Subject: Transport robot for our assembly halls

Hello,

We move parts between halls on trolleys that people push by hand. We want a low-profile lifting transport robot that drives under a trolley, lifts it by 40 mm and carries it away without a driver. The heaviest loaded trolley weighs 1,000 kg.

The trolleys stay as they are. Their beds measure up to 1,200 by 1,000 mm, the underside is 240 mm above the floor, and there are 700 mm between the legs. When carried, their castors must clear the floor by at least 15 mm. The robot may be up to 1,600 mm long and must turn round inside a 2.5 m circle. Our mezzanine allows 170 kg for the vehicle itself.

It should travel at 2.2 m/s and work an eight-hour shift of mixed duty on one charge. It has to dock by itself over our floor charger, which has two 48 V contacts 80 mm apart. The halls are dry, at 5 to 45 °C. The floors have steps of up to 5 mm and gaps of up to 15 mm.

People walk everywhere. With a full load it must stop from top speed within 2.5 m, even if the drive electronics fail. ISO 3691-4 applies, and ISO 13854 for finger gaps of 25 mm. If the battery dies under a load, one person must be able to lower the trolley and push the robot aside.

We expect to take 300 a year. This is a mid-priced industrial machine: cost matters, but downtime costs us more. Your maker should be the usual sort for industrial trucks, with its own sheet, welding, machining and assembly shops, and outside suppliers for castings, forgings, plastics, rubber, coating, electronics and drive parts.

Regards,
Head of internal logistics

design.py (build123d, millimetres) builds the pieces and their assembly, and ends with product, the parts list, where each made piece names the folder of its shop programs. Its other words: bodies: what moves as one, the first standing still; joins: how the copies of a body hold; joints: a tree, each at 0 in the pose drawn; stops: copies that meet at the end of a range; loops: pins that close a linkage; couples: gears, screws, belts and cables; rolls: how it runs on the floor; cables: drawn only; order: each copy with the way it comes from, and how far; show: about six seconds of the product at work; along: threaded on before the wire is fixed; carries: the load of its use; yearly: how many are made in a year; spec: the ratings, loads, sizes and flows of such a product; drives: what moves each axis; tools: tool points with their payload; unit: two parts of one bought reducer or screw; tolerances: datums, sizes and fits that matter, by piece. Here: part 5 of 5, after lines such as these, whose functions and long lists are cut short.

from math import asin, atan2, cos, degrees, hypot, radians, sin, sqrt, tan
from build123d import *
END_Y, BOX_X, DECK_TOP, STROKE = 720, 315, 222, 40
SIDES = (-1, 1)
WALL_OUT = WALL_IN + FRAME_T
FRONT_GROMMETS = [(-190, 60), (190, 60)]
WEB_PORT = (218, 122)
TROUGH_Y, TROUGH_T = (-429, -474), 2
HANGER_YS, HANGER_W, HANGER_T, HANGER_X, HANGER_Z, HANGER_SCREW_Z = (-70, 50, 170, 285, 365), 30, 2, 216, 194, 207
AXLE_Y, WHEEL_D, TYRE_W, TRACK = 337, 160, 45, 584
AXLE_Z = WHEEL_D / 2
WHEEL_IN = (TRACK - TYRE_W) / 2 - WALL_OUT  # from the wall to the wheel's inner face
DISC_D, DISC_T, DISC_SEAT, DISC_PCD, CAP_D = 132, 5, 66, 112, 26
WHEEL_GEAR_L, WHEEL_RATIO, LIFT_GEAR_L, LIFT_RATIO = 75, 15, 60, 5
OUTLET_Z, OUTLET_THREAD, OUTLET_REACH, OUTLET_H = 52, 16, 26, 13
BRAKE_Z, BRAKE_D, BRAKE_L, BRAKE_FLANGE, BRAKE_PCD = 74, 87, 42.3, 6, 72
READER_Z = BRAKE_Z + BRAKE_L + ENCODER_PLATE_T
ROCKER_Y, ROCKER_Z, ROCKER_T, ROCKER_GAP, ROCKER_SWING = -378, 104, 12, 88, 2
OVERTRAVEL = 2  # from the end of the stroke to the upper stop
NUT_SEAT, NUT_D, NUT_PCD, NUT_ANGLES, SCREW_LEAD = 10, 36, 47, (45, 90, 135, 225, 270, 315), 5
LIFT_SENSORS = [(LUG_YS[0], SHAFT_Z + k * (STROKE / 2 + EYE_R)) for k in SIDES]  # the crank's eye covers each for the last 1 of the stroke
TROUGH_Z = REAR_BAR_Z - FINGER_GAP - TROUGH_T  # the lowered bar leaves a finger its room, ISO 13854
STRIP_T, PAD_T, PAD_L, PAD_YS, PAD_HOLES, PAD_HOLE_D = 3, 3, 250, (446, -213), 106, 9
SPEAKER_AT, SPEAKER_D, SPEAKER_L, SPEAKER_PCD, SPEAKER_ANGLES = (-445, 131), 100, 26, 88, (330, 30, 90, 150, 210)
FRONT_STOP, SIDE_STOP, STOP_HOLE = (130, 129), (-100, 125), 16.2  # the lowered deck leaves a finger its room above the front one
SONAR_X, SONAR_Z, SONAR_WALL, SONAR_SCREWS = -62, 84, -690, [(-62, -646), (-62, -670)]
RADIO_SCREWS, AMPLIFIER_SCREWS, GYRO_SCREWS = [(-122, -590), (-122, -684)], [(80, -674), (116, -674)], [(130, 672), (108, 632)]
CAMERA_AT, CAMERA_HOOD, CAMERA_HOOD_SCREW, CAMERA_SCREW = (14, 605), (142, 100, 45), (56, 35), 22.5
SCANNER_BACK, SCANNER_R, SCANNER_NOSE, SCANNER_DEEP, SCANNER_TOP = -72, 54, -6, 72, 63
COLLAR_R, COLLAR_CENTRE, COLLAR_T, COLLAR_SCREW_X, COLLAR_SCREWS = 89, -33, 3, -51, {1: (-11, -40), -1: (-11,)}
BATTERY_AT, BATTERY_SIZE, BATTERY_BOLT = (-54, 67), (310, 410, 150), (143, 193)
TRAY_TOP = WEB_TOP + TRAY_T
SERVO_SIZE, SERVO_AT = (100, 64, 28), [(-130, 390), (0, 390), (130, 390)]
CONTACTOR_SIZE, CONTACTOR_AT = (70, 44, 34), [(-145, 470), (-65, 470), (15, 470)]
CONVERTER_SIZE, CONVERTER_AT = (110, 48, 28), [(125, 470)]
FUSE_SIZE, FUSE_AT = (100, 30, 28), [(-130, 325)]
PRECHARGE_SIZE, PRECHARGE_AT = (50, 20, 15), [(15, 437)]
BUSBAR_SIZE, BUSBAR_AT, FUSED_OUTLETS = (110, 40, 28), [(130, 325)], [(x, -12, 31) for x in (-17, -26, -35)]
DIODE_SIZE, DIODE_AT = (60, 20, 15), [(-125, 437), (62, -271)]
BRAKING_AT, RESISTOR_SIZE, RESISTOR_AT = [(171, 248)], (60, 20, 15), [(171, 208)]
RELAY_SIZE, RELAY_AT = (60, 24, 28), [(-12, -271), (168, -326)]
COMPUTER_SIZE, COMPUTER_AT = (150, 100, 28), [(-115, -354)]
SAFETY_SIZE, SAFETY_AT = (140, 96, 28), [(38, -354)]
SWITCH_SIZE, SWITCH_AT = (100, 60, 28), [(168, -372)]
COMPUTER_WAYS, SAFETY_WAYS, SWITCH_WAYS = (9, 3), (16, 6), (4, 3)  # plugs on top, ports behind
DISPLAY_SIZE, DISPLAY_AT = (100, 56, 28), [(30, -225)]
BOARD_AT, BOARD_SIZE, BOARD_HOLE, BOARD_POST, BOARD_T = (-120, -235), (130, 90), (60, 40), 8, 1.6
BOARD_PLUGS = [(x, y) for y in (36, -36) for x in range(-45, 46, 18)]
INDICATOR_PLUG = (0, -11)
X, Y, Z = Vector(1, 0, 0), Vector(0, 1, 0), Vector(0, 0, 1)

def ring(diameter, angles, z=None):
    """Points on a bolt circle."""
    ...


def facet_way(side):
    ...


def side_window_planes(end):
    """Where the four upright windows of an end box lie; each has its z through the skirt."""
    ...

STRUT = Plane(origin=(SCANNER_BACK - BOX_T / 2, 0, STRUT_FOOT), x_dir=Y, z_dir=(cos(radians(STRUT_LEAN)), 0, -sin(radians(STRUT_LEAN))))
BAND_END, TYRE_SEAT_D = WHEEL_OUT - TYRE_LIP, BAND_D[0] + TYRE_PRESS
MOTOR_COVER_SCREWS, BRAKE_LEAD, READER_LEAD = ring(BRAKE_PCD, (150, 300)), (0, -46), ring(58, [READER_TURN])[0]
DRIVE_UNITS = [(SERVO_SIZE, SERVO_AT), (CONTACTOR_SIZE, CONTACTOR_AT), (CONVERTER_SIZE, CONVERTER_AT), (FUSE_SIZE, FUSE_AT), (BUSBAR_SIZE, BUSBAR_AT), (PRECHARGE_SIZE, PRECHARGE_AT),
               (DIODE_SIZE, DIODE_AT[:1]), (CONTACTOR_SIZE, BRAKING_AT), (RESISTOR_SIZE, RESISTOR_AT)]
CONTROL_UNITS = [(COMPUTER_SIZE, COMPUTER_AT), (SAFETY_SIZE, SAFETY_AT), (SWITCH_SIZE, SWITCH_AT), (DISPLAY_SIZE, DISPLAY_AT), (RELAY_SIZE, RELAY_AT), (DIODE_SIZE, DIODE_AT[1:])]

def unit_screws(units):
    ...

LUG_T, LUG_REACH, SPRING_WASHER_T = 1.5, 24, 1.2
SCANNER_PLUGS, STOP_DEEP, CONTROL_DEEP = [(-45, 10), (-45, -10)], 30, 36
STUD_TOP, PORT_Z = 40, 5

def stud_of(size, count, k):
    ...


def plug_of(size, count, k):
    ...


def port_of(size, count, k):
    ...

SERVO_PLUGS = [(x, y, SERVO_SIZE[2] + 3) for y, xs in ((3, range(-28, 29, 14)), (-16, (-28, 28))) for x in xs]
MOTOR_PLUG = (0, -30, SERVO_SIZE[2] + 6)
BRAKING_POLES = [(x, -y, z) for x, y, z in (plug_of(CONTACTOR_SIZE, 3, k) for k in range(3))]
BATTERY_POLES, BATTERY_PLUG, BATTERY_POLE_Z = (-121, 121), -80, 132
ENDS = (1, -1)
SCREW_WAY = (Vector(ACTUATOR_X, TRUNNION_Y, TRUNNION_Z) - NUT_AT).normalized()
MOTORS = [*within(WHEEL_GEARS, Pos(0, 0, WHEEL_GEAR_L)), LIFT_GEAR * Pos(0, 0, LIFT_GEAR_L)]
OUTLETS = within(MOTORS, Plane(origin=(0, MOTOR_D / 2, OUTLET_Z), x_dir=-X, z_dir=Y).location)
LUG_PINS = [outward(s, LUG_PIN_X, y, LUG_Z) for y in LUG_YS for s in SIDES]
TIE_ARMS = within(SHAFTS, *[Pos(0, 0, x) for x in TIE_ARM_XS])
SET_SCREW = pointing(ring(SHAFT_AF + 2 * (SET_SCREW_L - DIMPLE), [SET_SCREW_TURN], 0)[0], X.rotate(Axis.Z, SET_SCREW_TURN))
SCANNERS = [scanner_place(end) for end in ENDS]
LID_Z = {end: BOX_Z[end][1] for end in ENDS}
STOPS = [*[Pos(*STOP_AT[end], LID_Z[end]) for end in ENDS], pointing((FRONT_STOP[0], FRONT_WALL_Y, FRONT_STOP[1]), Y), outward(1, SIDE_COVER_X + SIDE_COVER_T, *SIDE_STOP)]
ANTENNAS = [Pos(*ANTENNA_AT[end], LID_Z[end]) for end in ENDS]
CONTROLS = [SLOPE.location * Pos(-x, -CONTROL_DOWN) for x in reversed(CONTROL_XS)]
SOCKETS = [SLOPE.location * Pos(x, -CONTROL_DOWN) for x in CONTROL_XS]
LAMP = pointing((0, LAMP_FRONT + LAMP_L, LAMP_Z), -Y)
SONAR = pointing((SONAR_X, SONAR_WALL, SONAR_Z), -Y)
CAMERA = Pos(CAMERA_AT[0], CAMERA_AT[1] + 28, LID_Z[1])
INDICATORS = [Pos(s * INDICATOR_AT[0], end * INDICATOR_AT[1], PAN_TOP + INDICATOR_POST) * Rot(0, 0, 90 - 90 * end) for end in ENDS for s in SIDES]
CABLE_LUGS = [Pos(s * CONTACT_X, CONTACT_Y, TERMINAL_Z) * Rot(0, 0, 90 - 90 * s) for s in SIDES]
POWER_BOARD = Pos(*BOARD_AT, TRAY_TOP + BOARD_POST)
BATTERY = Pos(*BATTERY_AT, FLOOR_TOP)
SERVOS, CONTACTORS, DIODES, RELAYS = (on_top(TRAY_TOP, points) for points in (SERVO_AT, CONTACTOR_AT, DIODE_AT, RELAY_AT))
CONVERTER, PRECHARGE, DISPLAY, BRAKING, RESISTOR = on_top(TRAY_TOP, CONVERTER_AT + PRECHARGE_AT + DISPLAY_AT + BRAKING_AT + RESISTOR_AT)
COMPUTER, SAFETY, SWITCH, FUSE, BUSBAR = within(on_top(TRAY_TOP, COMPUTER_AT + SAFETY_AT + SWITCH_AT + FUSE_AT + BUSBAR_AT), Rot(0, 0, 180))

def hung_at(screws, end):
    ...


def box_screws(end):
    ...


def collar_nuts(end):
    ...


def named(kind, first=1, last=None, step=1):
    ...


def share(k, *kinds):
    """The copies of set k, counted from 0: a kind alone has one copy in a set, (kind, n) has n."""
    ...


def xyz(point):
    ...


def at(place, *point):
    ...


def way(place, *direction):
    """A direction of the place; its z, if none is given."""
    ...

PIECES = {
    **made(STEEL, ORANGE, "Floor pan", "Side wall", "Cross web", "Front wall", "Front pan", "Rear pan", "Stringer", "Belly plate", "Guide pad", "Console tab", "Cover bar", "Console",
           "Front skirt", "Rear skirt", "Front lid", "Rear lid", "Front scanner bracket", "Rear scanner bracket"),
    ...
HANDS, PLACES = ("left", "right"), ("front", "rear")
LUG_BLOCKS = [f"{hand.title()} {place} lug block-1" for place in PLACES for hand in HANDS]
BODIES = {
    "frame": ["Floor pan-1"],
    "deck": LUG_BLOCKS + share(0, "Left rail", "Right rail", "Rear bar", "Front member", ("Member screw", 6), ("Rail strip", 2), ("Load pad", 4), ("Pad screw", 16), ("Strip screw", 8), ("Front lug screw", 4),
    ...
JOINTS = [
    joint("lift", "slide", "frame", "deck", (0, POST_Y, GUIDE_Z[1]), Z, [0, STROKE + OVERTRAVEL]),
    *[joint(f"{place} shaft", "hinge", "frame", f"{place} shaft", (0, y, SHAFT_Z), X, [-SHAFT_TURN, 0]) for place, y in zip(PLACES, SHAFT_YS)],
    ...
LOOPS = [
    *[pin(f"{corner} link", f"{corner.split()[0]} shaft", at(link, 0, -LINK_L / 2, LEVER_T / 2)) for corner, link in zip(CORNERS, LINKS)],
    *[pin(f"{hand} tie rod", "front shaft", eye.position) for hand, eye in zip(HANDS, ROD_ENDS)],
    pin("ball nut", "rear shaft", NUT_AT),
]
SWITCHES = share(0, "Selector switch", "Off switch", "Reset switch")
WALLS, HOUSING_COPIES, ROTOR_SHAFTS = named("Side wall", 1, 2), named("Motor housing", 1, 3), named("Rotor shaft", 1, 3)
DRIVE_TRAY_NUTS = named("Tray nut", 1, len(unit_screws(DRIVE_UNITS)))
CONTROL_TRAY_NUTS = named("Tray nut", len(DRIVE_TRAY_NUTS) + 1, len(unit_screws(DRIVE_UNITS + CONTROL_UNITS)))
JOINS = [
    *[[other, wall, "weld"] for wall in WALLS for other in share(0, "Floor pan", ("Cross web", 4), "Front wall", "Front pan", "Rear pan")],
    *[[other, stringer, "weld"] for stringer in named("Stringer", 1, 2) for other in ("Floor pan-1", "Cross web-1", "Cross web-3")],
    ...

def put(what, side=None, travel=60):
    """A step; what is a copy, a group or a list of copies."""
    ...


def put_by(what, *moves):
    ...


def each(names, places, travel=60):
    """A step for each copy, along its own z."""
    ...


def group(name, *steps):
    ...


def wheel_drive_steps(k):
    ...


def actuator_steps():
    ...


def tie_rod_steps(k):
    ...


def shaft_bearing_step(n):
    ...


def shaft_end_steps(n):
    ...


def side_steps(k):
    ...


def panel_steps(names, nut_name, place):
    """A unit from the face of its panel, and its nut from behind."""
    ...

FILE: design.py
def end_box_steps(k):
    end, place, one = ENDS[k], PLACES[k].title(), lambda *kinds: share(k, *kinds)
    ahead, across, strut = way(SCANNERS[k], 1, 0, 0), way(SCANNERS[k], 0, 1, 0), SCANNERS[k] * STRUT.location
    first, count = 1 + 4 * k, len(COLLAR_SCREWS[end])
    steps = [put(f"{place} lid-1"), *[put(named("Lid nut", 1, 4), -Z, 10)] * (end > 0), put(f"{place} skirt-1", Y * end, 320),
             group(f"{PLACES[k]} bracket", put(f"{place} scanner bracket-1"), *each(named("Collar nut", first, first + 2 * count - 1), collar_nuts(end), 10)), put(f"@{PLACES[k]} bracket", Z)]
    steps += [put(name, plane.z_dir, 10) for name, plane in zip(one(("Side window", 4)), side_window_planes(end))]
    steps += [put(one(("Top window", 2)), Z, 10), put(one("Safety scanner"), -Z, 160), put(one(("Scanner jack screw", 3), ("Scanner screw", 4)), -ahead, 15), put(f"{place} collar-1", ahead, 150)]
    for n, s in enumerate(SIDES):
        steps += [put(named(kind, first + n * count, first + (n + 1) * count - 1), across * s, 15) for kind in ("Collar washer", "Collar screw")]
    steps += [group(f"{PLACES[k]} hood", put(one("Hood")), put(one(("Hood insert", 2)), -way(strut), 10)), put(f"@{PLACES[k]} hood", way(strut, 0, 1, 0)), put(one(("Hood screw", 2)), -way(strut), 20)]
    steps += panel_steps(one("Emergency stop button"), f"Panel nut-{k + 1}", STOPS[k]) + panel_steps(one("Antenna foot", "Antenna dome"), f"Panel nut-{k + 5}", ANTENNAS[k])
    if end > 0:
        steps += [put("Inertial sensor-1", -Z), put(named("Lid screw", 1, 2) + named("Blanking screw", 7, 10), Z, 15), put("Depth camera-1", Z), put(named("Camera screw", 1, 2), -Z, 15),
                  put("Lid grommet-1", Z, 15), put("Camera hood-1", Z), put(named("Camera hood screw", 1, 4), Z)]
    else:
        steps += [group("lamp", put("Lamp bracket-1"), put(named("Bracket nut", 1, 2), -Z, 5), *panel_steps(share(0, "Warning lamp", "Warning lamp bezel", "Warning lamp lens"), "Lamp nut-1", LAMP)),
                  group("sonar", put("Sonar bracket-1"), put(named("Bracket nut", 3, 4), -Z, 5), put("Ultrasonic sensor-1", -Y), put("Ultrasonic sensor nut-1", Y, 30), put("Ultrasonic sensor nut-2", -Y, 30)),
                  put("@lamp", -Z, 90), put("@sonar", -Z, 90), put(["Radio modem-1", "Audio amplifier-1"], -Z, 90), put(named("Lid screw", 3, 10), Z, 15)]
    screws = named("Skirt screw", 1, 9) if end > 0 else named("Skirt screw", 10, 16)
    return [group(f"{PLACES[k]} box", *steps), put(f"@{PLACES[k]} box", Z, 200), *each(screws, box_screws(end), 15)]


def console_steps():
    fronts = ["Selector knob-1", "Off button-1", "Reset button-1"]
    steps = [put("Console-1"), *panel_steps("Hand control socket-1", "Panel nut-7", SOCKETS[0]), put("Hand control socket cap-1", way(SOCKETS[0]), 15)]
    for k, place in enumerate(CONTROLS):
        steps += [*panel_steps([fronts[k], SWITCHES[k]], f"Control nut-{k + 1}", place), put(share(k, "Legend plate"), way(place), 30)]
    for k, place in enumerate(SOCKETS[1:]):
        steps += panel_steps(share(k, "Service socket", "Service socket cap"), f"Control nut-{k + 4}", place)
    return [group("console", *steps), put("@console", Z, 130), put(named("Console screw", 1, 2), Z, 15), *[put(share(k, "Facet screw"), facet_way(s), 10) for k, s in enumerate(SIDES)]]


def deck_steps():
    steps = [put("Rear bar-1"), put(["Left rail-1", "Right rail-1"], Y), put("Front member-1", Y, 90)]
    for k, s in enumerate(SIDES):
        out, one = X * s, lambda *kinds: share(k, *kinds)
        steps += [put(one(("Member screw", 3)), out, 15), put(LUG_BLOCKS[k], -Z, 100), put(one(("Front lug screw", 2)), out, 25),
                  group(f"guard {k + 1}", put(LUG_BLOCKS[k + 2]), put(one("Lift guard"), out, 10), put(one("Guard screw"), out, 15), put(one("Slot shutter"), -Z, 50), put(one(("Shutter screw", 2)), -Z, 15)),
                  put(one("Rear lug"), -Z, 120), put(f"@guard {k + 1}", -Z, 140), put(one("Clamp plate"), out, 10), put(one(("Rear lug screw", 4)), out, 30)]
    # With the blocks butted under the rails and all screws tight, the two bores of each lug pin are reamed in line, in one pass of a stepped reamer; the deck then stays together.
    return [group("deck", *steps), put("@deck", Z, 180), *each(share(0, ("Front lug pin", 2), ("Lug pin", 2)), LUG_PINS, 55), *each(named("Lug pin screw", 1, 2), LUG_PINS[2:], 55), put(named("Post screw", 1, 2), Z, 40),
            put(named("Rail strip", 1, 2), Z, 10), put(share(0, ("Strip screw", 8), ("Pad screw", 16)), Z, 15), put(named("Load pad", 1, 4), Z, 10)]


ORDER = [
    *[group(f"wall {k + 1}", put(WALLS[k]), put(share(k, ("Drive plate nut", 4)), -X * s, 10), put(named("Shaft housing", k + 1, 4, 2), X * s, 25)) for k, s in enumerate(SIDES)],
    put("Floor pan-1"), put("@wall 1", Z), put("@wall 2", Z), put(named("Cross web", 1, 4), Z, 180), put(named("Stringer", 1, 2), Z, 180), put(["Front pan-1", "Rear pan-1"], -Z), put("Belly plate-1", -Z), put("Front wall-1", Y),
    put("Guide pad-1", -X, 20), put("Guide pad-2", X, 20),
    *[step for k, s in enumerate(SIDES) for step in (group(f"tab {k + 1}", put(share(k, "Console tab")), put(share(k, "Tab nut"), -facet_way(s), 5)), put(f"@tab {k + 1}", Z, 90))],
    put(named("Battery nut", 1, 4), -Z, 10), put(named("Grommet", 1, 2), Y, 15), put(named("Web grommet", 1, 2), -Y, 15), put("Wall grommet-1", X, 15), put(named("Rocker buffer", 1, 4), -Z, 20),
    put(named("Web plug", 1, 2), Y, 15), put(named("Blanking screw", 1, 2), -X, 10), put(named("Blanking screw", 3, 4), X, 10), put(named("Blanking screw", 5, 6), -Z, 10), put("Blanking screw-11", Z, 10),

    group("rocker", put("Rocker-1"), put(named("Rocker lug", 1, 2), -Z), *[put(share(k, "Rocker bush"), Y * end, 30) for k, end in enumerate(ENDS)],
          *[put(share(k, "Castor plate", "Castor fork", "Castor wheel"), -Z) for k in (0, 1)], put(named("Castor screw", 1, 8), -Z, 17)),
    put("@rocker", -Z, 150), put("Rocker pin-1", -Y, 200), put("Rocker circlip-1", Y, 10), put("Keeper screw-1", -Y),

    *wheel_drive_steps(0), *wheel_drive_steps(1), *actuator_steps(), *tie_rod_steps(0), *tie_rod_steps(1),
    # A comb holds the six arms in line and in step while the shafts are pushed through; each set screw then finds its dimple.
    shaft_bearing_step(0), shaft_bearing_step(2), put(named("Lift shaft", 1, 2), X, 600), shaft_bearing_step(1), shaft_bearing_step(3), put(named("Arm set screw", 1, 6), way(TIE_ARMS[0] * SET_SCREW)),
    put_by(named("Lift sensor", 1, 2), X * 50, Z * 150), put_by(named("Lift sensor nut", 1, 2), X * 45, Z * 150), put(named("Lift sensor nut", 3, 4), -X, 10),
    *[step for n in range(4) for step in shaft_end_steps(n)],
    *[step for k, s in enumerate(SIDES) for step in (put(share(k, ("Cable hanger", len(HANGER_YS)), "Cable channel"), Z, 40), put(share(k, ("Hanger screw", len(HANGER_YS)), ("Channel screw", 2)), -X * s, 30))],
    group("right side cover", put("Right side cover-1"), *panel_steps(share(3, "Emergency stop button"), "Panel nut-4", STOPS[3])),
    *side_steps(0), *side_steps(1),

    group("contacts", put("Contact carrier-1"), put(named("Charging contact", 1, 2), -Z, 10), put(named("Contact washer", 1, 4), Z, 5), put(named("Contact bolt", 1, 4), Z, 20)),
    put("@contacts", Z), put(named("Carrier screw", 1, 4), Z, 15), put(named("Cable lug", 1, 2), Z, 15), put(named("Terminal washer", 1, 2), Z, 15), put(named("Terminal screw", 1, 2), Z, 15),
    put(named("Indicator standoff", 1, 8), Z, 15), put(named("Indicator board", 1, 4), Z, 15), put(named("Board screw", 1, 8), Z, 15),
    put("Battery-1", Z, 180), put(named("Battery screw", 1, 4), Z, 150),
    group("drive tray", put("Drive tray-1"), put(DRIVE_TRAY_NUTS, -Z, 5)), group("control tray", put("Control tray-1"), put(CONTROL_TRAY_NUTS, -Z, 5)),
    put("@drive tray", Z, 80), put("@control tray", Z, 80), put(named("Tray screw", 1, 2), Z, 15), put(share(0, ("Trough standoff", 4), ("Panel standoff", 4)), Z, 15),
    put(share(0, ("Servo drive", 3), ("Contactor", 3), "DC converter", "Main fuse", "Distribution block", "Precharge resistor", ("Diode module", 2), ("Brake relay", 2),
              "Braking contactor", "Braking resistor", "Computer", "Safety controller", "Ethernet switch", "Status display"), Z, 80),
    put(named("Unit screw", 1, len(unit_screws(DRIVE_UNITS + CONTROL_UNITS))), Z, 15), put(named("Board standoff", 1, 4), Z, 15), put("Power board-1", Z, 15), put(named("Board screw", 9, 12), Z, 15),
    put("Cover bar-1", Z, 40), put(named("Cover bar screw", 1, 2), -X, 12), put(named("Cover bar screw", 3, 4), X, 12),

    *end_box_steps(0), *end_box_steps(1), put_by("Panel nut-3", (Z - Y) * 31, Z * 80), put("Emergency stop button-3", Y, 200),  # the nut first: behind the button the front shaft bars its way
    group("trough", put("Trough-1"), put(named("Trough nut", 1, 4), -Z, 5)), put("@trough", Z, 50), put(named("Trough screw", 1, 4), Z, 15), *console_steps(), put("Edge strip-1", Z, 15),
    group("top cover", put("Top cover-1"), put("Terminal shield-1", -Z, 10)), put("@top cover", Z, 15), put("Service panel-1", Z, 15), put(named("Top screw", 1, 7), Z, 15),
    *deck_steps(),
]

# ---------------------------------------------------------------- wiring
# Supply rails
#   48 V battery, 120 Ah, 80 A time-lag main fuse: pole - fuse - contactor 2 - contactor 3 - distribution block; 10 mm2, and the same back. From the block a 50 A fuse and 6 mm2 lead to each servo drive.
#     Both wheels draw 50 A at their rating and up to 135 A for the one second of a full start. Contactor 2 closes first, and the precharge resistor across
#     contactor 3 fills the drives' capacitors. The console's reset and off buttons wake the battery and open its cut-off.
#   48 V charging, 40 A: contacts under the front box - contactor 1 - main fuse; the contacts are dead until the robot stands on its charger.
#   24 V, 10 A from the DC converter. Diode module 1 feeds it from both sides of contactor 1, so the charger wakes a robot whose battery has cut off. Diode module 2 feeds the power board from
#     the converter, or from a 24 V rescue pack in the hand control socket.
#     The power board fuses the branches: computer, safety controller, Ethernet switch, WLAN client, amplifier, warning lamp and four indicators.
# Drives: servo drive 1 left wheel, 2 right wheel, 3 lift; each 30 A, 75 A peak (a motor takes 26 A, 71 A peak). Each motor has three cores of 6 mm2 that end in the drive's keyed 75 A plug, a Hall lead,
#   a brake lead (24 V, 0.8 A) and an encoder lead. Two safety leads bring 24 V, safe torque off and the brakes' supply from the safety controller: one through brake relay 1 to both wheel drives,
#   the other through brake relay 2 to the lift drive alone.
#   Three leads of 2.5 mm2 are crimped into the lift motor's plug with its cores. The braking contactor's break contacts close them over the braking resistor whenever its coil is dead;
#   the safety controller feeds that coil only together with contactors 2 and 3.
# Rescue: contactors 2 and 3 stay open. While the hand control's enabling switch is held, its selector closes either relay 1, and the robot can be pushed with its deck held, or relay 2, if the
#   mirror contact shows the braking contactor closed. 1000 kg then turn the lift motor with 0.95 N m, which drives 10 A through resistor and windings at 630 rpm: the deck sinks at 8 mm/s.
# Safety controller: both scanners, four stop buttons, both lift sensors, the second lead of each wheel encoder, the mirror contacts of the contactors and the brake relays, the console's switches and the
#   hand control socket are its inputs. It watches speed and direction, and chooses the scanners' fields by them: 2.6 m ahead at 2.2 m/s. The deck moves only while the fields
#   see nobody within reach of it, or under the held enabling switch.
#   A stop button or a person in a field gives a stop of category 1: the motors brake, 1.55 m with 1000 kg. At standstill, or at once if the speed doesn't fall, it takes the torque off and opens
#   contactors 2 and 3 and both brake relays. The brakes then close by their springs, whatever the drives do; alone they give 1500 N and stop 1000 kg in 2.25 m.
# Computer: master of the CAN bus through servo drives 1, 2 and 3, which carries set-points and odometry; on its second CAN port battery management and inertial sensor; depth camera, front antenna,
#   ultrasonic sensor, display, amplifier (two speakers), USB socket, and five outputs to the lamp switches on the power board.
# Ethernet switch, six of eight ports: computer, the scan data of both scanners, safety controller, WLAN client (rear antenna), service socket.
# Cables end in plugs or ring lugs and are tied to their hangers and channels, and each stator's leads leave by its outlet; only the runs between the units are drawn
def cable(d, finish, *corners, moving=0):
    """A cable along straight runs, rounded at each corner; its first points may ride on the actuator."""
    points = [Vector(corner) for corner in corners]
    ways = [(b - a).normalized() for a, b in zip(points, points[1:])]
    through, radius = [(points[0], ways[0])], 3.3 * d
    for point, before, after in zip(points[1:], ways, ways[1:]):
        half = radians(before.get_angle(after)) / 2
        through += [(point - before * radius * tan(half), before)]
        through += [(point + (after - before).normalized() * radius * (1 / cos(half) - 1), (before + after).normalized())] * (half > 0.4)
        through += [(point + after * radius * tan(half), after)]
    through += [(points[-1], ways[-1])]
    through = [now for now, then in zip(through, through[1:]) if (then[0] - now[0]).length > 1 or now is through[0]] + through[-1:]
    return {"d": d, "finish": finish, "through": [["actuator" if n < moving else "frame", xyz(p), xyz(w)] for n, (p, w) in enumerate(through)]}


RED, BLUE, ORANGE_CABLE, GREY_CABLE, YELLOW, GREEN = (f"{colour} rubber" for colour in ("red", "blue", "orange", "grey", "yellow", "green"))
LEAD_Z, LUG_LEVEL, DUCT_Z, BOX_LEVEL = 206, TRAY_TOP + STUD_TOP + 3.5, (TRAY_TOP + TROUGH_Z) / 2, 60
LANE_START, LANE_END, LANE_ZS = -305, 395, [HANGER_Z + 2.5 + 5.5 * row for row in (2, 1, 0)]


def lug(place, size, k):
    return at(place, *stud_of(size, 2, k)[:2], LUG_LEVEL - TRAY_TOP)


def level(*points):
    return [(x, y, LUG_LEVEL) for x, y in points]


def plug(place, size, count, k, z=LEAD_Z):
    """Up out of a plug on a unit's top."""
    tip = at(place, *plug_of(size, count, k))
    return [tip, (tip.X, tip.Y, z)]


def port(place, size, count, k, y=-492):
    """Out of a port, and back under the trough."""
    tip = at(place, *port_of(size, count, k))
    return [tip, (tip.X, TROUGH_Y[0] + 6, DUCT_Z), (tip.X, y, DUCT_Z)]


def board_plug(k):
    tip = at(POWER_BOARD, *BOARD_PLUGS[k], BOARD_T)
    return [tip, (tip.X, tip.Y, LEAD_Z - 7)]


def lane(side, k, start=LANE_START, end=LANE_END):
    """Forward along a side wall, in its channel and hangers."""
    return [(side * (HANGER_X + 3 + 6.5 * (k % 3)), y, LANE_ZS[k // 3]) for y in (start, end)]


def over_battery(x, end):
    return [(x, y, LEAD_Z) for y in (-285, end)]


def front_duct(side, k, j):
    """From a lane down behind the front shaft and through the grommet."""
    (x, z), (u, v) = FRONT_GROMMETS[side > 0], ring(14, [50 * j - 10])[0]
    drop = side * (194 + 6 * (j % 2)), 438 + 7 * (j // 2)
    return [*lane(side, k), (*drop, LANE_ZS[k // 3]), (*drop, z + v), (x + u, 480, z + v), (x + u, 575, z + v)]


def rear_duct(j):
    """From the power board past the computer, under the trough and down into the rear box."""
    x = -201 - 6 * j
    return [(x, -320, LEAD_Z - 7), (x, -380, DUCT_Z), (x, -490, DUCT_Z), (x, -490, BOX_LEVEL + 5 * j - 10)]


def into(place, depth, lead, *offset):
    """The last run, onto the back of a unit."""
    return [at(place, *(offset or (0, 0)), -depth - lead), at(place, *(offset or (0, 0)), -depth)]


def servo_plug(k, n, z=LEAD_Z):
    """Plug 0 is the safety lead in, then Hall sensors, brake, encoder, safety lead out, CAN in and CAN out."""
    tip = at(SERVOS[k], *SERVO_PLUGS[n])
    return [tip, (tip.X, tip.Y, z)]


def diode(k, n, z=LEAD_Z):
    return plug(DIODES[k], DIODE_SIZE, 3, n, z)


def relay(k, n):
    return plug(RELAYS[k], RELAY_SIZE, 2, n)


def braking(n):
    """Plug 0 is the coil with the mirror contact, then the poles' way out."""
    return plug(BRAKING, CONTACTOR_SIZE, 4, n)


CORE_PITCH, CORE_LEVEL = 5.2, TRAY_TOP + MOTOR_PLUG[2]


def wheel_cables(k):
    """Inward over the motor, and up through the drive tray's window."""
    s, outlet = SIDES[k], at(OUTLETS[k], 0, OUTLET_REACH, OUTLET_H / 2)
    brake, encoder = at(MOTORS[k], *BRAKE_LEAD, BRAKE_Z + 27), at(MOTORS[k], *READER_LEAD, READER_Z + 10)
    leads = []
    for n in (-1, 0, 1):
        start, end = outlet + Y * (n * CORE_PITCH - 2), at(SERVOS[k], *MOTOR_PLUG) + X * n * CORE_PITCH
        x = max(end.X, -38)
        leads += [cable(5, ORANGE_CABLE, start, (x, start.Y, start.Z), (x, start.Y, CORE_LEVEL), *[(end.X, start.Y, CORE_LEVEL)] * (s < 0), end)]
    hall, first, second = outlet + Y * 7.5, encoder + Z * 2.1, encoder - Z * 2.1
    return leads + [
        cable(3, GREY_CABLE, hall, (s * 24, hall.Y, hall.Z), (s * 24, hall.Y, 201), *servo_plug(k, 1, 201)[::-1]),
        cable(4, GREY_CABLE, brake, (s * 14, brake.Y, brake.Z), (s * 14, AXLE_Y - 15, 110), (s * 14, AXLE_Y - 15 - 10 * (s > 0), 205), *servo_plug(k, 2, 205)[::-1]),
        cable(4, GREEN, first, (s * 14, first.Y, first.Z), (s * 14, AXLE_Y - 8 - 12 * s, 207), *servo_plug(k, 3, 207)[::-1]),
        cable(4, YELLOW, second, (s * 9.5, second.Y, second.Z), (s * 9.5, AXLE_Y - 8 - 12 * s, LEAD_Z), (s * 9.5, -285, LEAD_Z), *safety(15 - k)[::-1]),
    ]


def lift_cables():
    """Forward from the motor in a slack loop, and up between the distribution block's studs; from its plug back to the braking contactor and on to the resistor."""
    leads = []
    for n in (-1, 0, 1):
        start, end, low = at(OUTLETS[2], n * CORE_PITCH, OUTLET_REACH, 4), at(SERVOS[2], *MOTOR_PLUG) - X * n * CORE_PITCH, 95 - n * CORE_PITCH
        rise, pole = end.X - 10, at(BRAKING, *BRAKING_POLES[1 - n])
        leads += [cable(5, ORANGE_CABLE, start, start + SCREW_WAY * 80, (start.X, 200, low), (start.X, 250, low), (rise, 250, low), (rise, 250, CORE_LEVEL), (rise, 275, CORE_LEVEL),
                        (end.X, 300, CORE_LEVEL), end, moving=3),
                  cable(3, ORANGE_CABLE, end + Z * 4.2, (end.X, 295, CORE_LEVEL + 4.2), (pole.X, pole.Y + 14, LEAD_Z), (pole.X, pole.Y, LEAD_Z), pole),
                  cable(3, ORANGE_CABLE, *braking(n + 2), *plug(RESISTOR, RESISTOR_SIZE, 3, n + 1)[::-1])]
    hall, brake, encoder = at(OUTLETS[2], 0, OUTLET_REACH, 10), at(MOTORS[2], *BRAKE_LEAD, BRAKE_Z + 27), at(MOTORS[2], *READER_LEAD, READER_Z + 10)
    for n, (d, finish, start, lead, x) in enumerate(((3, GREY_CABLE, hall, 80, 195), (4, GREY_CABLE, brake, 62, 135), (4, GREEN, encoder, 35, 155))):
        leads += [cable(d, finish, start, start + SCREW_WAY * lead, (x, 185, 85), (112 + 7 * n, 230, 85), (112 + 7 * n, 230, LEAD_Z), (123 + 7 * n, 295, LEAD_Z), *servo_plug(2, n + 1)[::-1], moving=3)]
    return leads


def charging_run(s):
    x, z = FRONT_GROMMETS[s > 0]
    start = at(CABLE_LUGS[s > 0], LUG_REACH, 0, 4)
    return [start, (x, start.Y, z - 6), (x, 500, z - 6), (s * 196, 468, z - 6), (s * 196, 468, LUG_LEVEL)]


def computer(k):
    return plug(COMPUTER, COMPUTER_SIZE, COMPUTER_WAYS[0], k)


def safety(k):
    return plug(SAFETY, SAFETY_SIZE, SAFETY_WAYS[0], k)


def switch(k):
    return plug(SWITCH, SWITCH_SIZE, SWITCH_WAYS[0], k)


def scanner_plug(k, n):
    """Plug 0 is supply and safety outputs, plug 1 Ethernet."""
    return into(SCANNERS[k], SCANNER_DEEP, 21, *SCANNER_PLUGS[n])


def to_rear_box(start):
    return [*start, (*start[-1][:2], BOX_LEVEL)]


def speaker_run(s):
    return [(s * WALL_OUT, *SPEAKER_AT), (s * WEB_PORT[0], *SPEAKER_AT), (s * WEB_PORT[0], -500, WEB_PORT[1] - 6), (s * 150, -560, BOX_LEVEL + 12), *into(AMPLIFIER, 20, 16, s * 18, 0)]


RADIO, AMPLIFIER, GYRO = hung_at(RADIO_SCREWS, -1), hung_at(AMPLIFIER_SCREWS, -1), hung_at(GYRO_SCREWS, 1)
FUSE_OUT, FUSE_IN, PLUS, MINUS = [lug(place, size, k) for place, size in ((FUSE, FUSE_SIZE), (BUSBAR, BUSBAR_SIZE)) for k in (0, 1)]
POLES = [at(BATTERY, x, BATTERY_SIZE[1] / 2 + 6, BATTERY_POLE_Z) for x in (*BATTERY_POLES, BATTERY_PLUG)]
SERVO_LUGS, CONTACTOR_LUGS = [[[lug(place, size, k) for k in (0, 1)] for place in places] for places, size in ((SERVOS, SERVO_SIZE), (CONTACTORS, CONTACTOR_SIZE))]
CABLES = [
    cable(7, RED, POLES[0], POLES[0] + Y * 12, (POLES[0].X, FUSE_IN.Y, LUG_LEVEL), FUSE_IN),
    cable(7, BLUE, POLES[1], POLES[1] + Y * 12, (POLES[1].X, MINUS.Y, LUG_LEVEL), MINUS),
    cable(7, RED, FUSE_OUT, *level((-88, 324)), (-78, 370, 185), (-78, 420, 185), *level((-78, 460)), CONTACTOR_LUGS[1][0]),
    cable(7, RED, CONTACTOR_LUGS[1][1], CONTACTOR_LUGS[2][0]),
    cable(7, RED, CONTACTOR_LUGS[2][1], *level((60, 440), (186, 440), (186, PLUS.Y)), PLUS),
    cable(7, RED, *charging_run(-1), CONTACTOR_LUGS[0][0]),
    cable(7, RED, CONTACTOR_LUGS[0][1], CONTACTOR_LUGS[1][0]),
    cable(7, BLUE, *charging_run(1), *level((196, 300), (135, 300)), MINUS),
    *[cable(6, RED, outlet, outlet + Z * 20.5, *[(x, y, outlet.Z + 20.5) for x, y in run], studs[1])
      for outlet, run, studs in zip([at(BUSBAR, *p) for p in FUSED_OUTLETS], ([(115, 350), (-72, 350), (-86, 402)], [(150, 372), (55, 372)], [(175, 395)]), SERVO_LUGS)],
    cable(7, BLUE, MINUS, *level((78, 345), (78, 400)), SERVO_LUGS[2][0]),
    *[cable(7, BLUE, SERVO_LUGS[k][0], *[SERVO_LUGS[k][0] + Vector(x, 14, 0) for x in (-30, -100)], SERVO_LUGS[k - 1][0]) for k in (2, 1)],
    *[cable(3, RED, *plug(PRECHARGE, PRECHARGE_SIZE, 2, k, LUG_LEVEL), CONTACTOR_LUGS[2][k]) for k in (0, 1)],
    *[cable(4, RED, *diode(0, k), CONTACTOR_LUGS[0][k] - Z * 1.5) for k in (0, 1)],
    cable(4, RED, *diode(0, 2), (-100, 500, LEAD_Z), (80, 500, LEAD_Z), lug(CONVERTER, CONVERTER_SIZE, 0) - Z * 1.5),
    cable(6, BLUE, lug(CONVERTER, CONVERTER_SIZE, 1), *level((140, 435)), SERVO_LUGS[2][0]),
    *wheel_cables(0), *wheel_cables(1), *lift_cables(),

    cable(5, RED, *diode(1, 2), (100, -156, LEAD_Z), *lane(1, 0, -156, 454), *plug(CONVERTER, CONVERTER_SIZE, 1, 0)[::-1]),
    cable(4, RED, *diode(1, 1), (113, -310, LEAD_Z), (113, -390, DUCT_Z), (113, -485, DUCT_Z), *into(SOCKETS[0], CONTROL_DEEP, 14, 3.5, 0)),
    cable(5, RED, *diode(1, 0), *board_plug(5)[::-1]),
    cable(4, RED, *board_plug(9), *computer(4)[::-1]),
    cable(4, RED, *board_plug(10), *safety(9)[::-1]),
    cable(4, RED, *board_plug(11), *switch(1)[::-1]),
    cable(4, RED, *board_plug(0), *rear_duct(0), (-140, -600, BOX_LEVEL - 10), *into(RADIO, 26, 22, 20, -15)),
    cable(4, RED, *board_plug(1), *rear_duct(1), (60, -600, BOX_LEVEL - 5), *into(AMPLIFIER, 20, 26, 6, 0)),
    cable(4, RED, *board_plug(6), *rear_duct(2), (0, -560, BOX_LEVEL), *into(LAMP, 14, 30)),

    *[cable(3, GREY_CABLE, *board_plug(2 + k), (x, LANE_START, LEAD_Z), *front_duct(s, 1, 0), (s * 280, 600, 44), *into(INDICATORS[k], 0, 12, *INDICATOR_PLUG))
      for k, (s, x) in enumerate(zip(SIDES, (-180, 110)))],
    *[cable(3, GREY_CABLE, *board_plug(7 + k), *rear_duct(4 - k), (s * 215, -590, 44), *into(INDICATORS[2 + k], 0, 12, *INDICATOR_PLUG)) for k, s in enumerate(SIDES)],

    cable(5, YELLOW, *safety(10), *relay(0, 1)[::-1]),
    cable(5, YELLOW, *relay(0, 0), *lane(-1, 0, end=330), *servo_plug(0, 0)[::-1]),
    cable(5, YELLOW, *servo_plug(0, 4), *servo_plug(1, 0)[::-1]),
    cable(5, YELLOW, *safety(0), *relay(1, 1)[::-1]),
    cable(5, YELLOW, *relay(1, 0), *over_battery(92, 350), *servo_plug(2, 0)[::-1]),
    cable(4, YELLOW, *safety(1), *over_battery(84, 195), *braking(0)[::-1]),
    *[cable(4, YELLOW, *safety(n), *lane(s, j, end=430 + 5 * k), *plug(CONTACTORS[k], CONTACTOR_SIZE, 1, 0)[::-1]) for k, (n, s, j) in enumerate(((8, -1, 2), (7, -1, 5), (6, 1, 2)))],
    cable(5, YELLOW, *safety(11), *front_duct(-1, 3, 1), *scanner_plug(0, 0)),
    cable(4, YELLOW, *safety(2), *front_duct(1, 3, 1), *into(STOPS[0], STOP_DEEP, 15)),
    cable(4, YELLOW, *safety(3), *lane(1, 4), (188, 445, LEAD_Z), (188, 506, LEAD_Z), (FRONT_STOP[0], 502, LEAD_Z), *into(STOPS[2], STOP_DEEP, 14)),
    cable(4, YELLOW, *safety(4), *lane(1, 6, end=-140), (213, SIDE_STOP[0], LANE_ZS[2]), *into(STOPS[3], STOP_DEEP, 50)),
    *[cable(4, YELLOW, *safety(12 + k), *lane(-1, 7 + k), (x, y, LANE_ZS[2]), (x, y, z), (30 - WALL_OUT, y, z)) for k, (x, (y, z)) in enumerate(zip((-194, -200), LIFT_SENSORS))],
    cable(5, YELLOW, *to_rear_box(port(SAFETY, SAFETY_SIZE, 6, 1)), *scanner_plug(1, 0)),
    cable(4, YELLOW, *to_rear_box(port(SAFETY, SAFETY_SIZE, 6, 2)), (-200, -570, BOX_LEVEL), *into(STOPS[1], STOP_DEEP, 19)),
    *[cable(4, GREY_CABLE, *port(SAFETY, SAFETY_SIZE, 6, 3 + k, -504 + 6 * k), *into(place, CONTROL_DEEP, 16 + 6 * k)) for k, place in enumerate(CONTROLS)],
    cable(3, GREY_CABLE, *into(CONTROLS[1], CONTROL_DEEP, 12, 5, 0)[::-1], *into(CONTROLS[2], CONTROL_DEEP, 12, -5, 0)),
    cable(3, GREY_CABLE, *into(CONTROLS[2], CONTROL_DEEP, 12, 5, 0)[::-1], (-36, -492, DUCT_Z), (-36, -330, DUCT_Z), *over_battery(-36, 304), (POLES[2].X + 4, 304, POLES[2].Z + 4), POLES[2] + X * 4),
    cable(4, GREY_CABLE, *port(SAFETY, SAFETY_SIZE, 6, 0, -504), *into(SOCKETS[0], CONTROL_DEEP, 18)),

    cable(4, GREEN, *computer(0), *over_battery(-48, 345), *servo_plug(0, 5)[::-1]),
    *[cable(4, GREEN, *servo_plug(k, 6), *servo_plug(k + 1, 5)[::-1]) for k in (0, 1)],
    cable(4, GREEN, *computer(7), *lane(-1, 6, end=322), (POLES[2].X, 300, POLES[2].Z + 8), POLES[2]),
    cable(4, GREEN, *computer(6), *front_duct(-1, 4, 2), (CAMERA_AT[0], CAMERA_AT[1] - 22, BOX_LEVEL + 8), (CAMERA_AT[0], CAMERA_AT[1] - 22, LID_Z[1] + 13), at(CAMERA, 0, -12.5, 13)),
    cable(4, GREEN, *computer(3), *front_duct(1, 5, 2), *into(GYRO, 16, 17)),
    cable(3, "black rubber", *computer(5), *front_duct(1, 8, 4), *into(ANTENNAS[0], 14, 20)),
    cable(4, GREEN, *computer(8), *board_plug(4)[::-1]),
    cable(4, GREEN, *computer(1), (-30, -310, LEAD_Z), *plug(DISPLAY, DISPLAY_SIZE, 1, 0)[::-1]),
    cable(5, GREEN, *computer(2), (40, -375, LEAD_Z), *switch(0)[::-1]),
    cable(5, GREEN, *safety(5), *switch(3)[::-1]),
    cable(5, GREEN, *switch(2), (190, LANE_START - 5, LEAD_Z), *front_duct(1, 7, 3), (-150, 572, BOX_LEVEL + 5), *scanner_plug(0, 1)),
    cable(5, GREEN, *to_rear_box(port(SWITCH, SWITCH_SIZE, 3, 1, -486)), *scanner_plug(1, 1)),
    cable(4, GREEN, *to_rear_box(port(COMPUTER, COMPUTER_SIZE, 3, 1)), (SONAR_X, -600, BOX_LEVEL), *into(SONAR, 24, 30)),
    cable(4, GREEN, *to_rear_box(port(COMPUTER, COMPUTER_SIZE, 3, 2)), *into(AMPLIFIER, 20, 22, -6, 0)),
    cable(4, GREEN, *port(COMPUTER, COMPUTER_SIZE, 3, 0, -484), (100, -484, DUCT_Z - 6), *into(SOCKETS[1], CONTROL_DEEP, 22)),
    cable(4, GREEN, *port(SWITCH, SWITCH_SIZE, 3, 0, -490), *into(SOCKETS[2], CONTROL_DEEP, 16)),
    cable(5, GREEN, *to_rear_box(port(SWITCH, SWITCH_SIZE, 3, 2, -486)), *into(RADIO, 26, 20, -20, 15)),
    cable(3, "black rubber", *into(ANTENNAS[1], 14, 28)[::-1], (-240, -600, 67), *into(RADIO, 26, 13, -20, -15)),
    *[cable(4, GREY_CABLE, *speaker_run(s)) for s in SIDES],
]

WHEEL_SPEED = degrees(2200 / AXLE_Z)  # 2.2 m/s
product = {
    "name": "Low-profile lifting transport robot",
    "yearly": 300,
    "pieces": PIECES,
    "bodies": BODIES,
    "joins": JOINS,
    "joints": JOINTS,
    "loops": LOOPS,
    "stops": [
        {"joint": "lift", "at": 0, "between": ["Left rear lug block-1", "Guide block-1"]},
        {"joint": "lift", "at": STROKE + OVERTRAVEL, "between": ["Stop washer-1", "Guide block-1"]},
        {"joint": "rocker", "at": ROCKER_SWING, "between": ["Rocker-1", "Rocker buffer-1"]},
        {"joint": "rocker", "at": -ROCKER_SWING, "between": ["Rocker-1", "Rocker buffer-3"]},
    ],
    "couples": [
        *[{"follows": f"{hand} rotor", "drive": f"{hand} wheel", "ratio": WHEEL_RATIO, "between": share(k, "Wheel gearbox sun", "Wheel gearbox output"), "unit": True} for k, hand in enumerate(HANDS)],
        {"follows": "ball screw", "drive": "ball nut", "ratio": -360 / SCREW_LEAD, "between": ["Ball screw-1", "Ball nut-1"], "unit": True},
        {"follows": "lift rotor", "drive": "ball screw", "ratio": LIFT_RATIO, "between": ["Lift gearbox sun-1", "Lift gearbox output-1"], "unit": True},
    ],
    "rolls": {"along": [0, 1, 0], "wheels": [*[[f"{hand} wheel", f"Tyre-{k + 1}"] for k, hand in enumerate(HANDS)], *[[f"{hand} castor wheel", f"Castor wheel-{k + 1}"] for k, hand in enumerate(HANDS)]]},
    "drives": [
        *[{"joint": f"{hand} wheel", "by": share(k, "Motor stator", "Motor rotor"), "rated": 34, "peak": 94, "speed": round(WHEEL_SPEED), "brake": True} for k, hand in enumerate(HANDS)],
        {"joint": "lift", "by": share(2, "Motor stator", "Motor rotor"), "rated": 14000, "peak": 19000, "speed": 20, "brake": True},  # the ball screw limits the peak
    ],
    "tools": [{"on": "Load pad-1", "at": [0, sum(PAD_YS) / 2, DECK_TOP], "payload_kg": 1000}],  # the deck's middle: all four pads share the load
    "carries": [{"on": named("Load pad", 1, 4), "newtons": 9810}],
    "tolerances": {  # the disc's pilot in the rim, the tyre's seat, and the bores of the lug pins
        "together": [[f"{hand} rail", f"{hand} front lug block"] for hand in ("Left", "Right")] + [["Rear lug", f"{hand} rear lug block"] for hand in ("Left", "Right")],
        "Wheel rim": {"features": [{"at": [DISC_D / 2, 0, DISC_SEAT + 1], "size": "H7"}, {"at": [TYRE_SEAT_D / 2, 0, WHEEL_IN + 10], "size": [0, 0.04]}]},
        "Wheel disc": {"features": [{"at": [DISC_D / 2 - 0.015, 0, DISC_SEAT + 1], "size": "h7"}]},
    },
    "cables": CABLES,
    "order": ORDER,
    "show": [
        {"move": {"roll": 600}, "seconds": 1.5},
        {"move": {"lift": STROKE}, "seconds": 2},
        {"move": {"roll": 0}, "seconds": 1.5},
        {"move": {"lift": 0}, "seconds": 2},
    ],
    "spec": {"size": [2 * END_Y, 634, DECK_TOP], "grams": 170000, "volts": 48, "watts": 1600, "run_hours": 8},
}
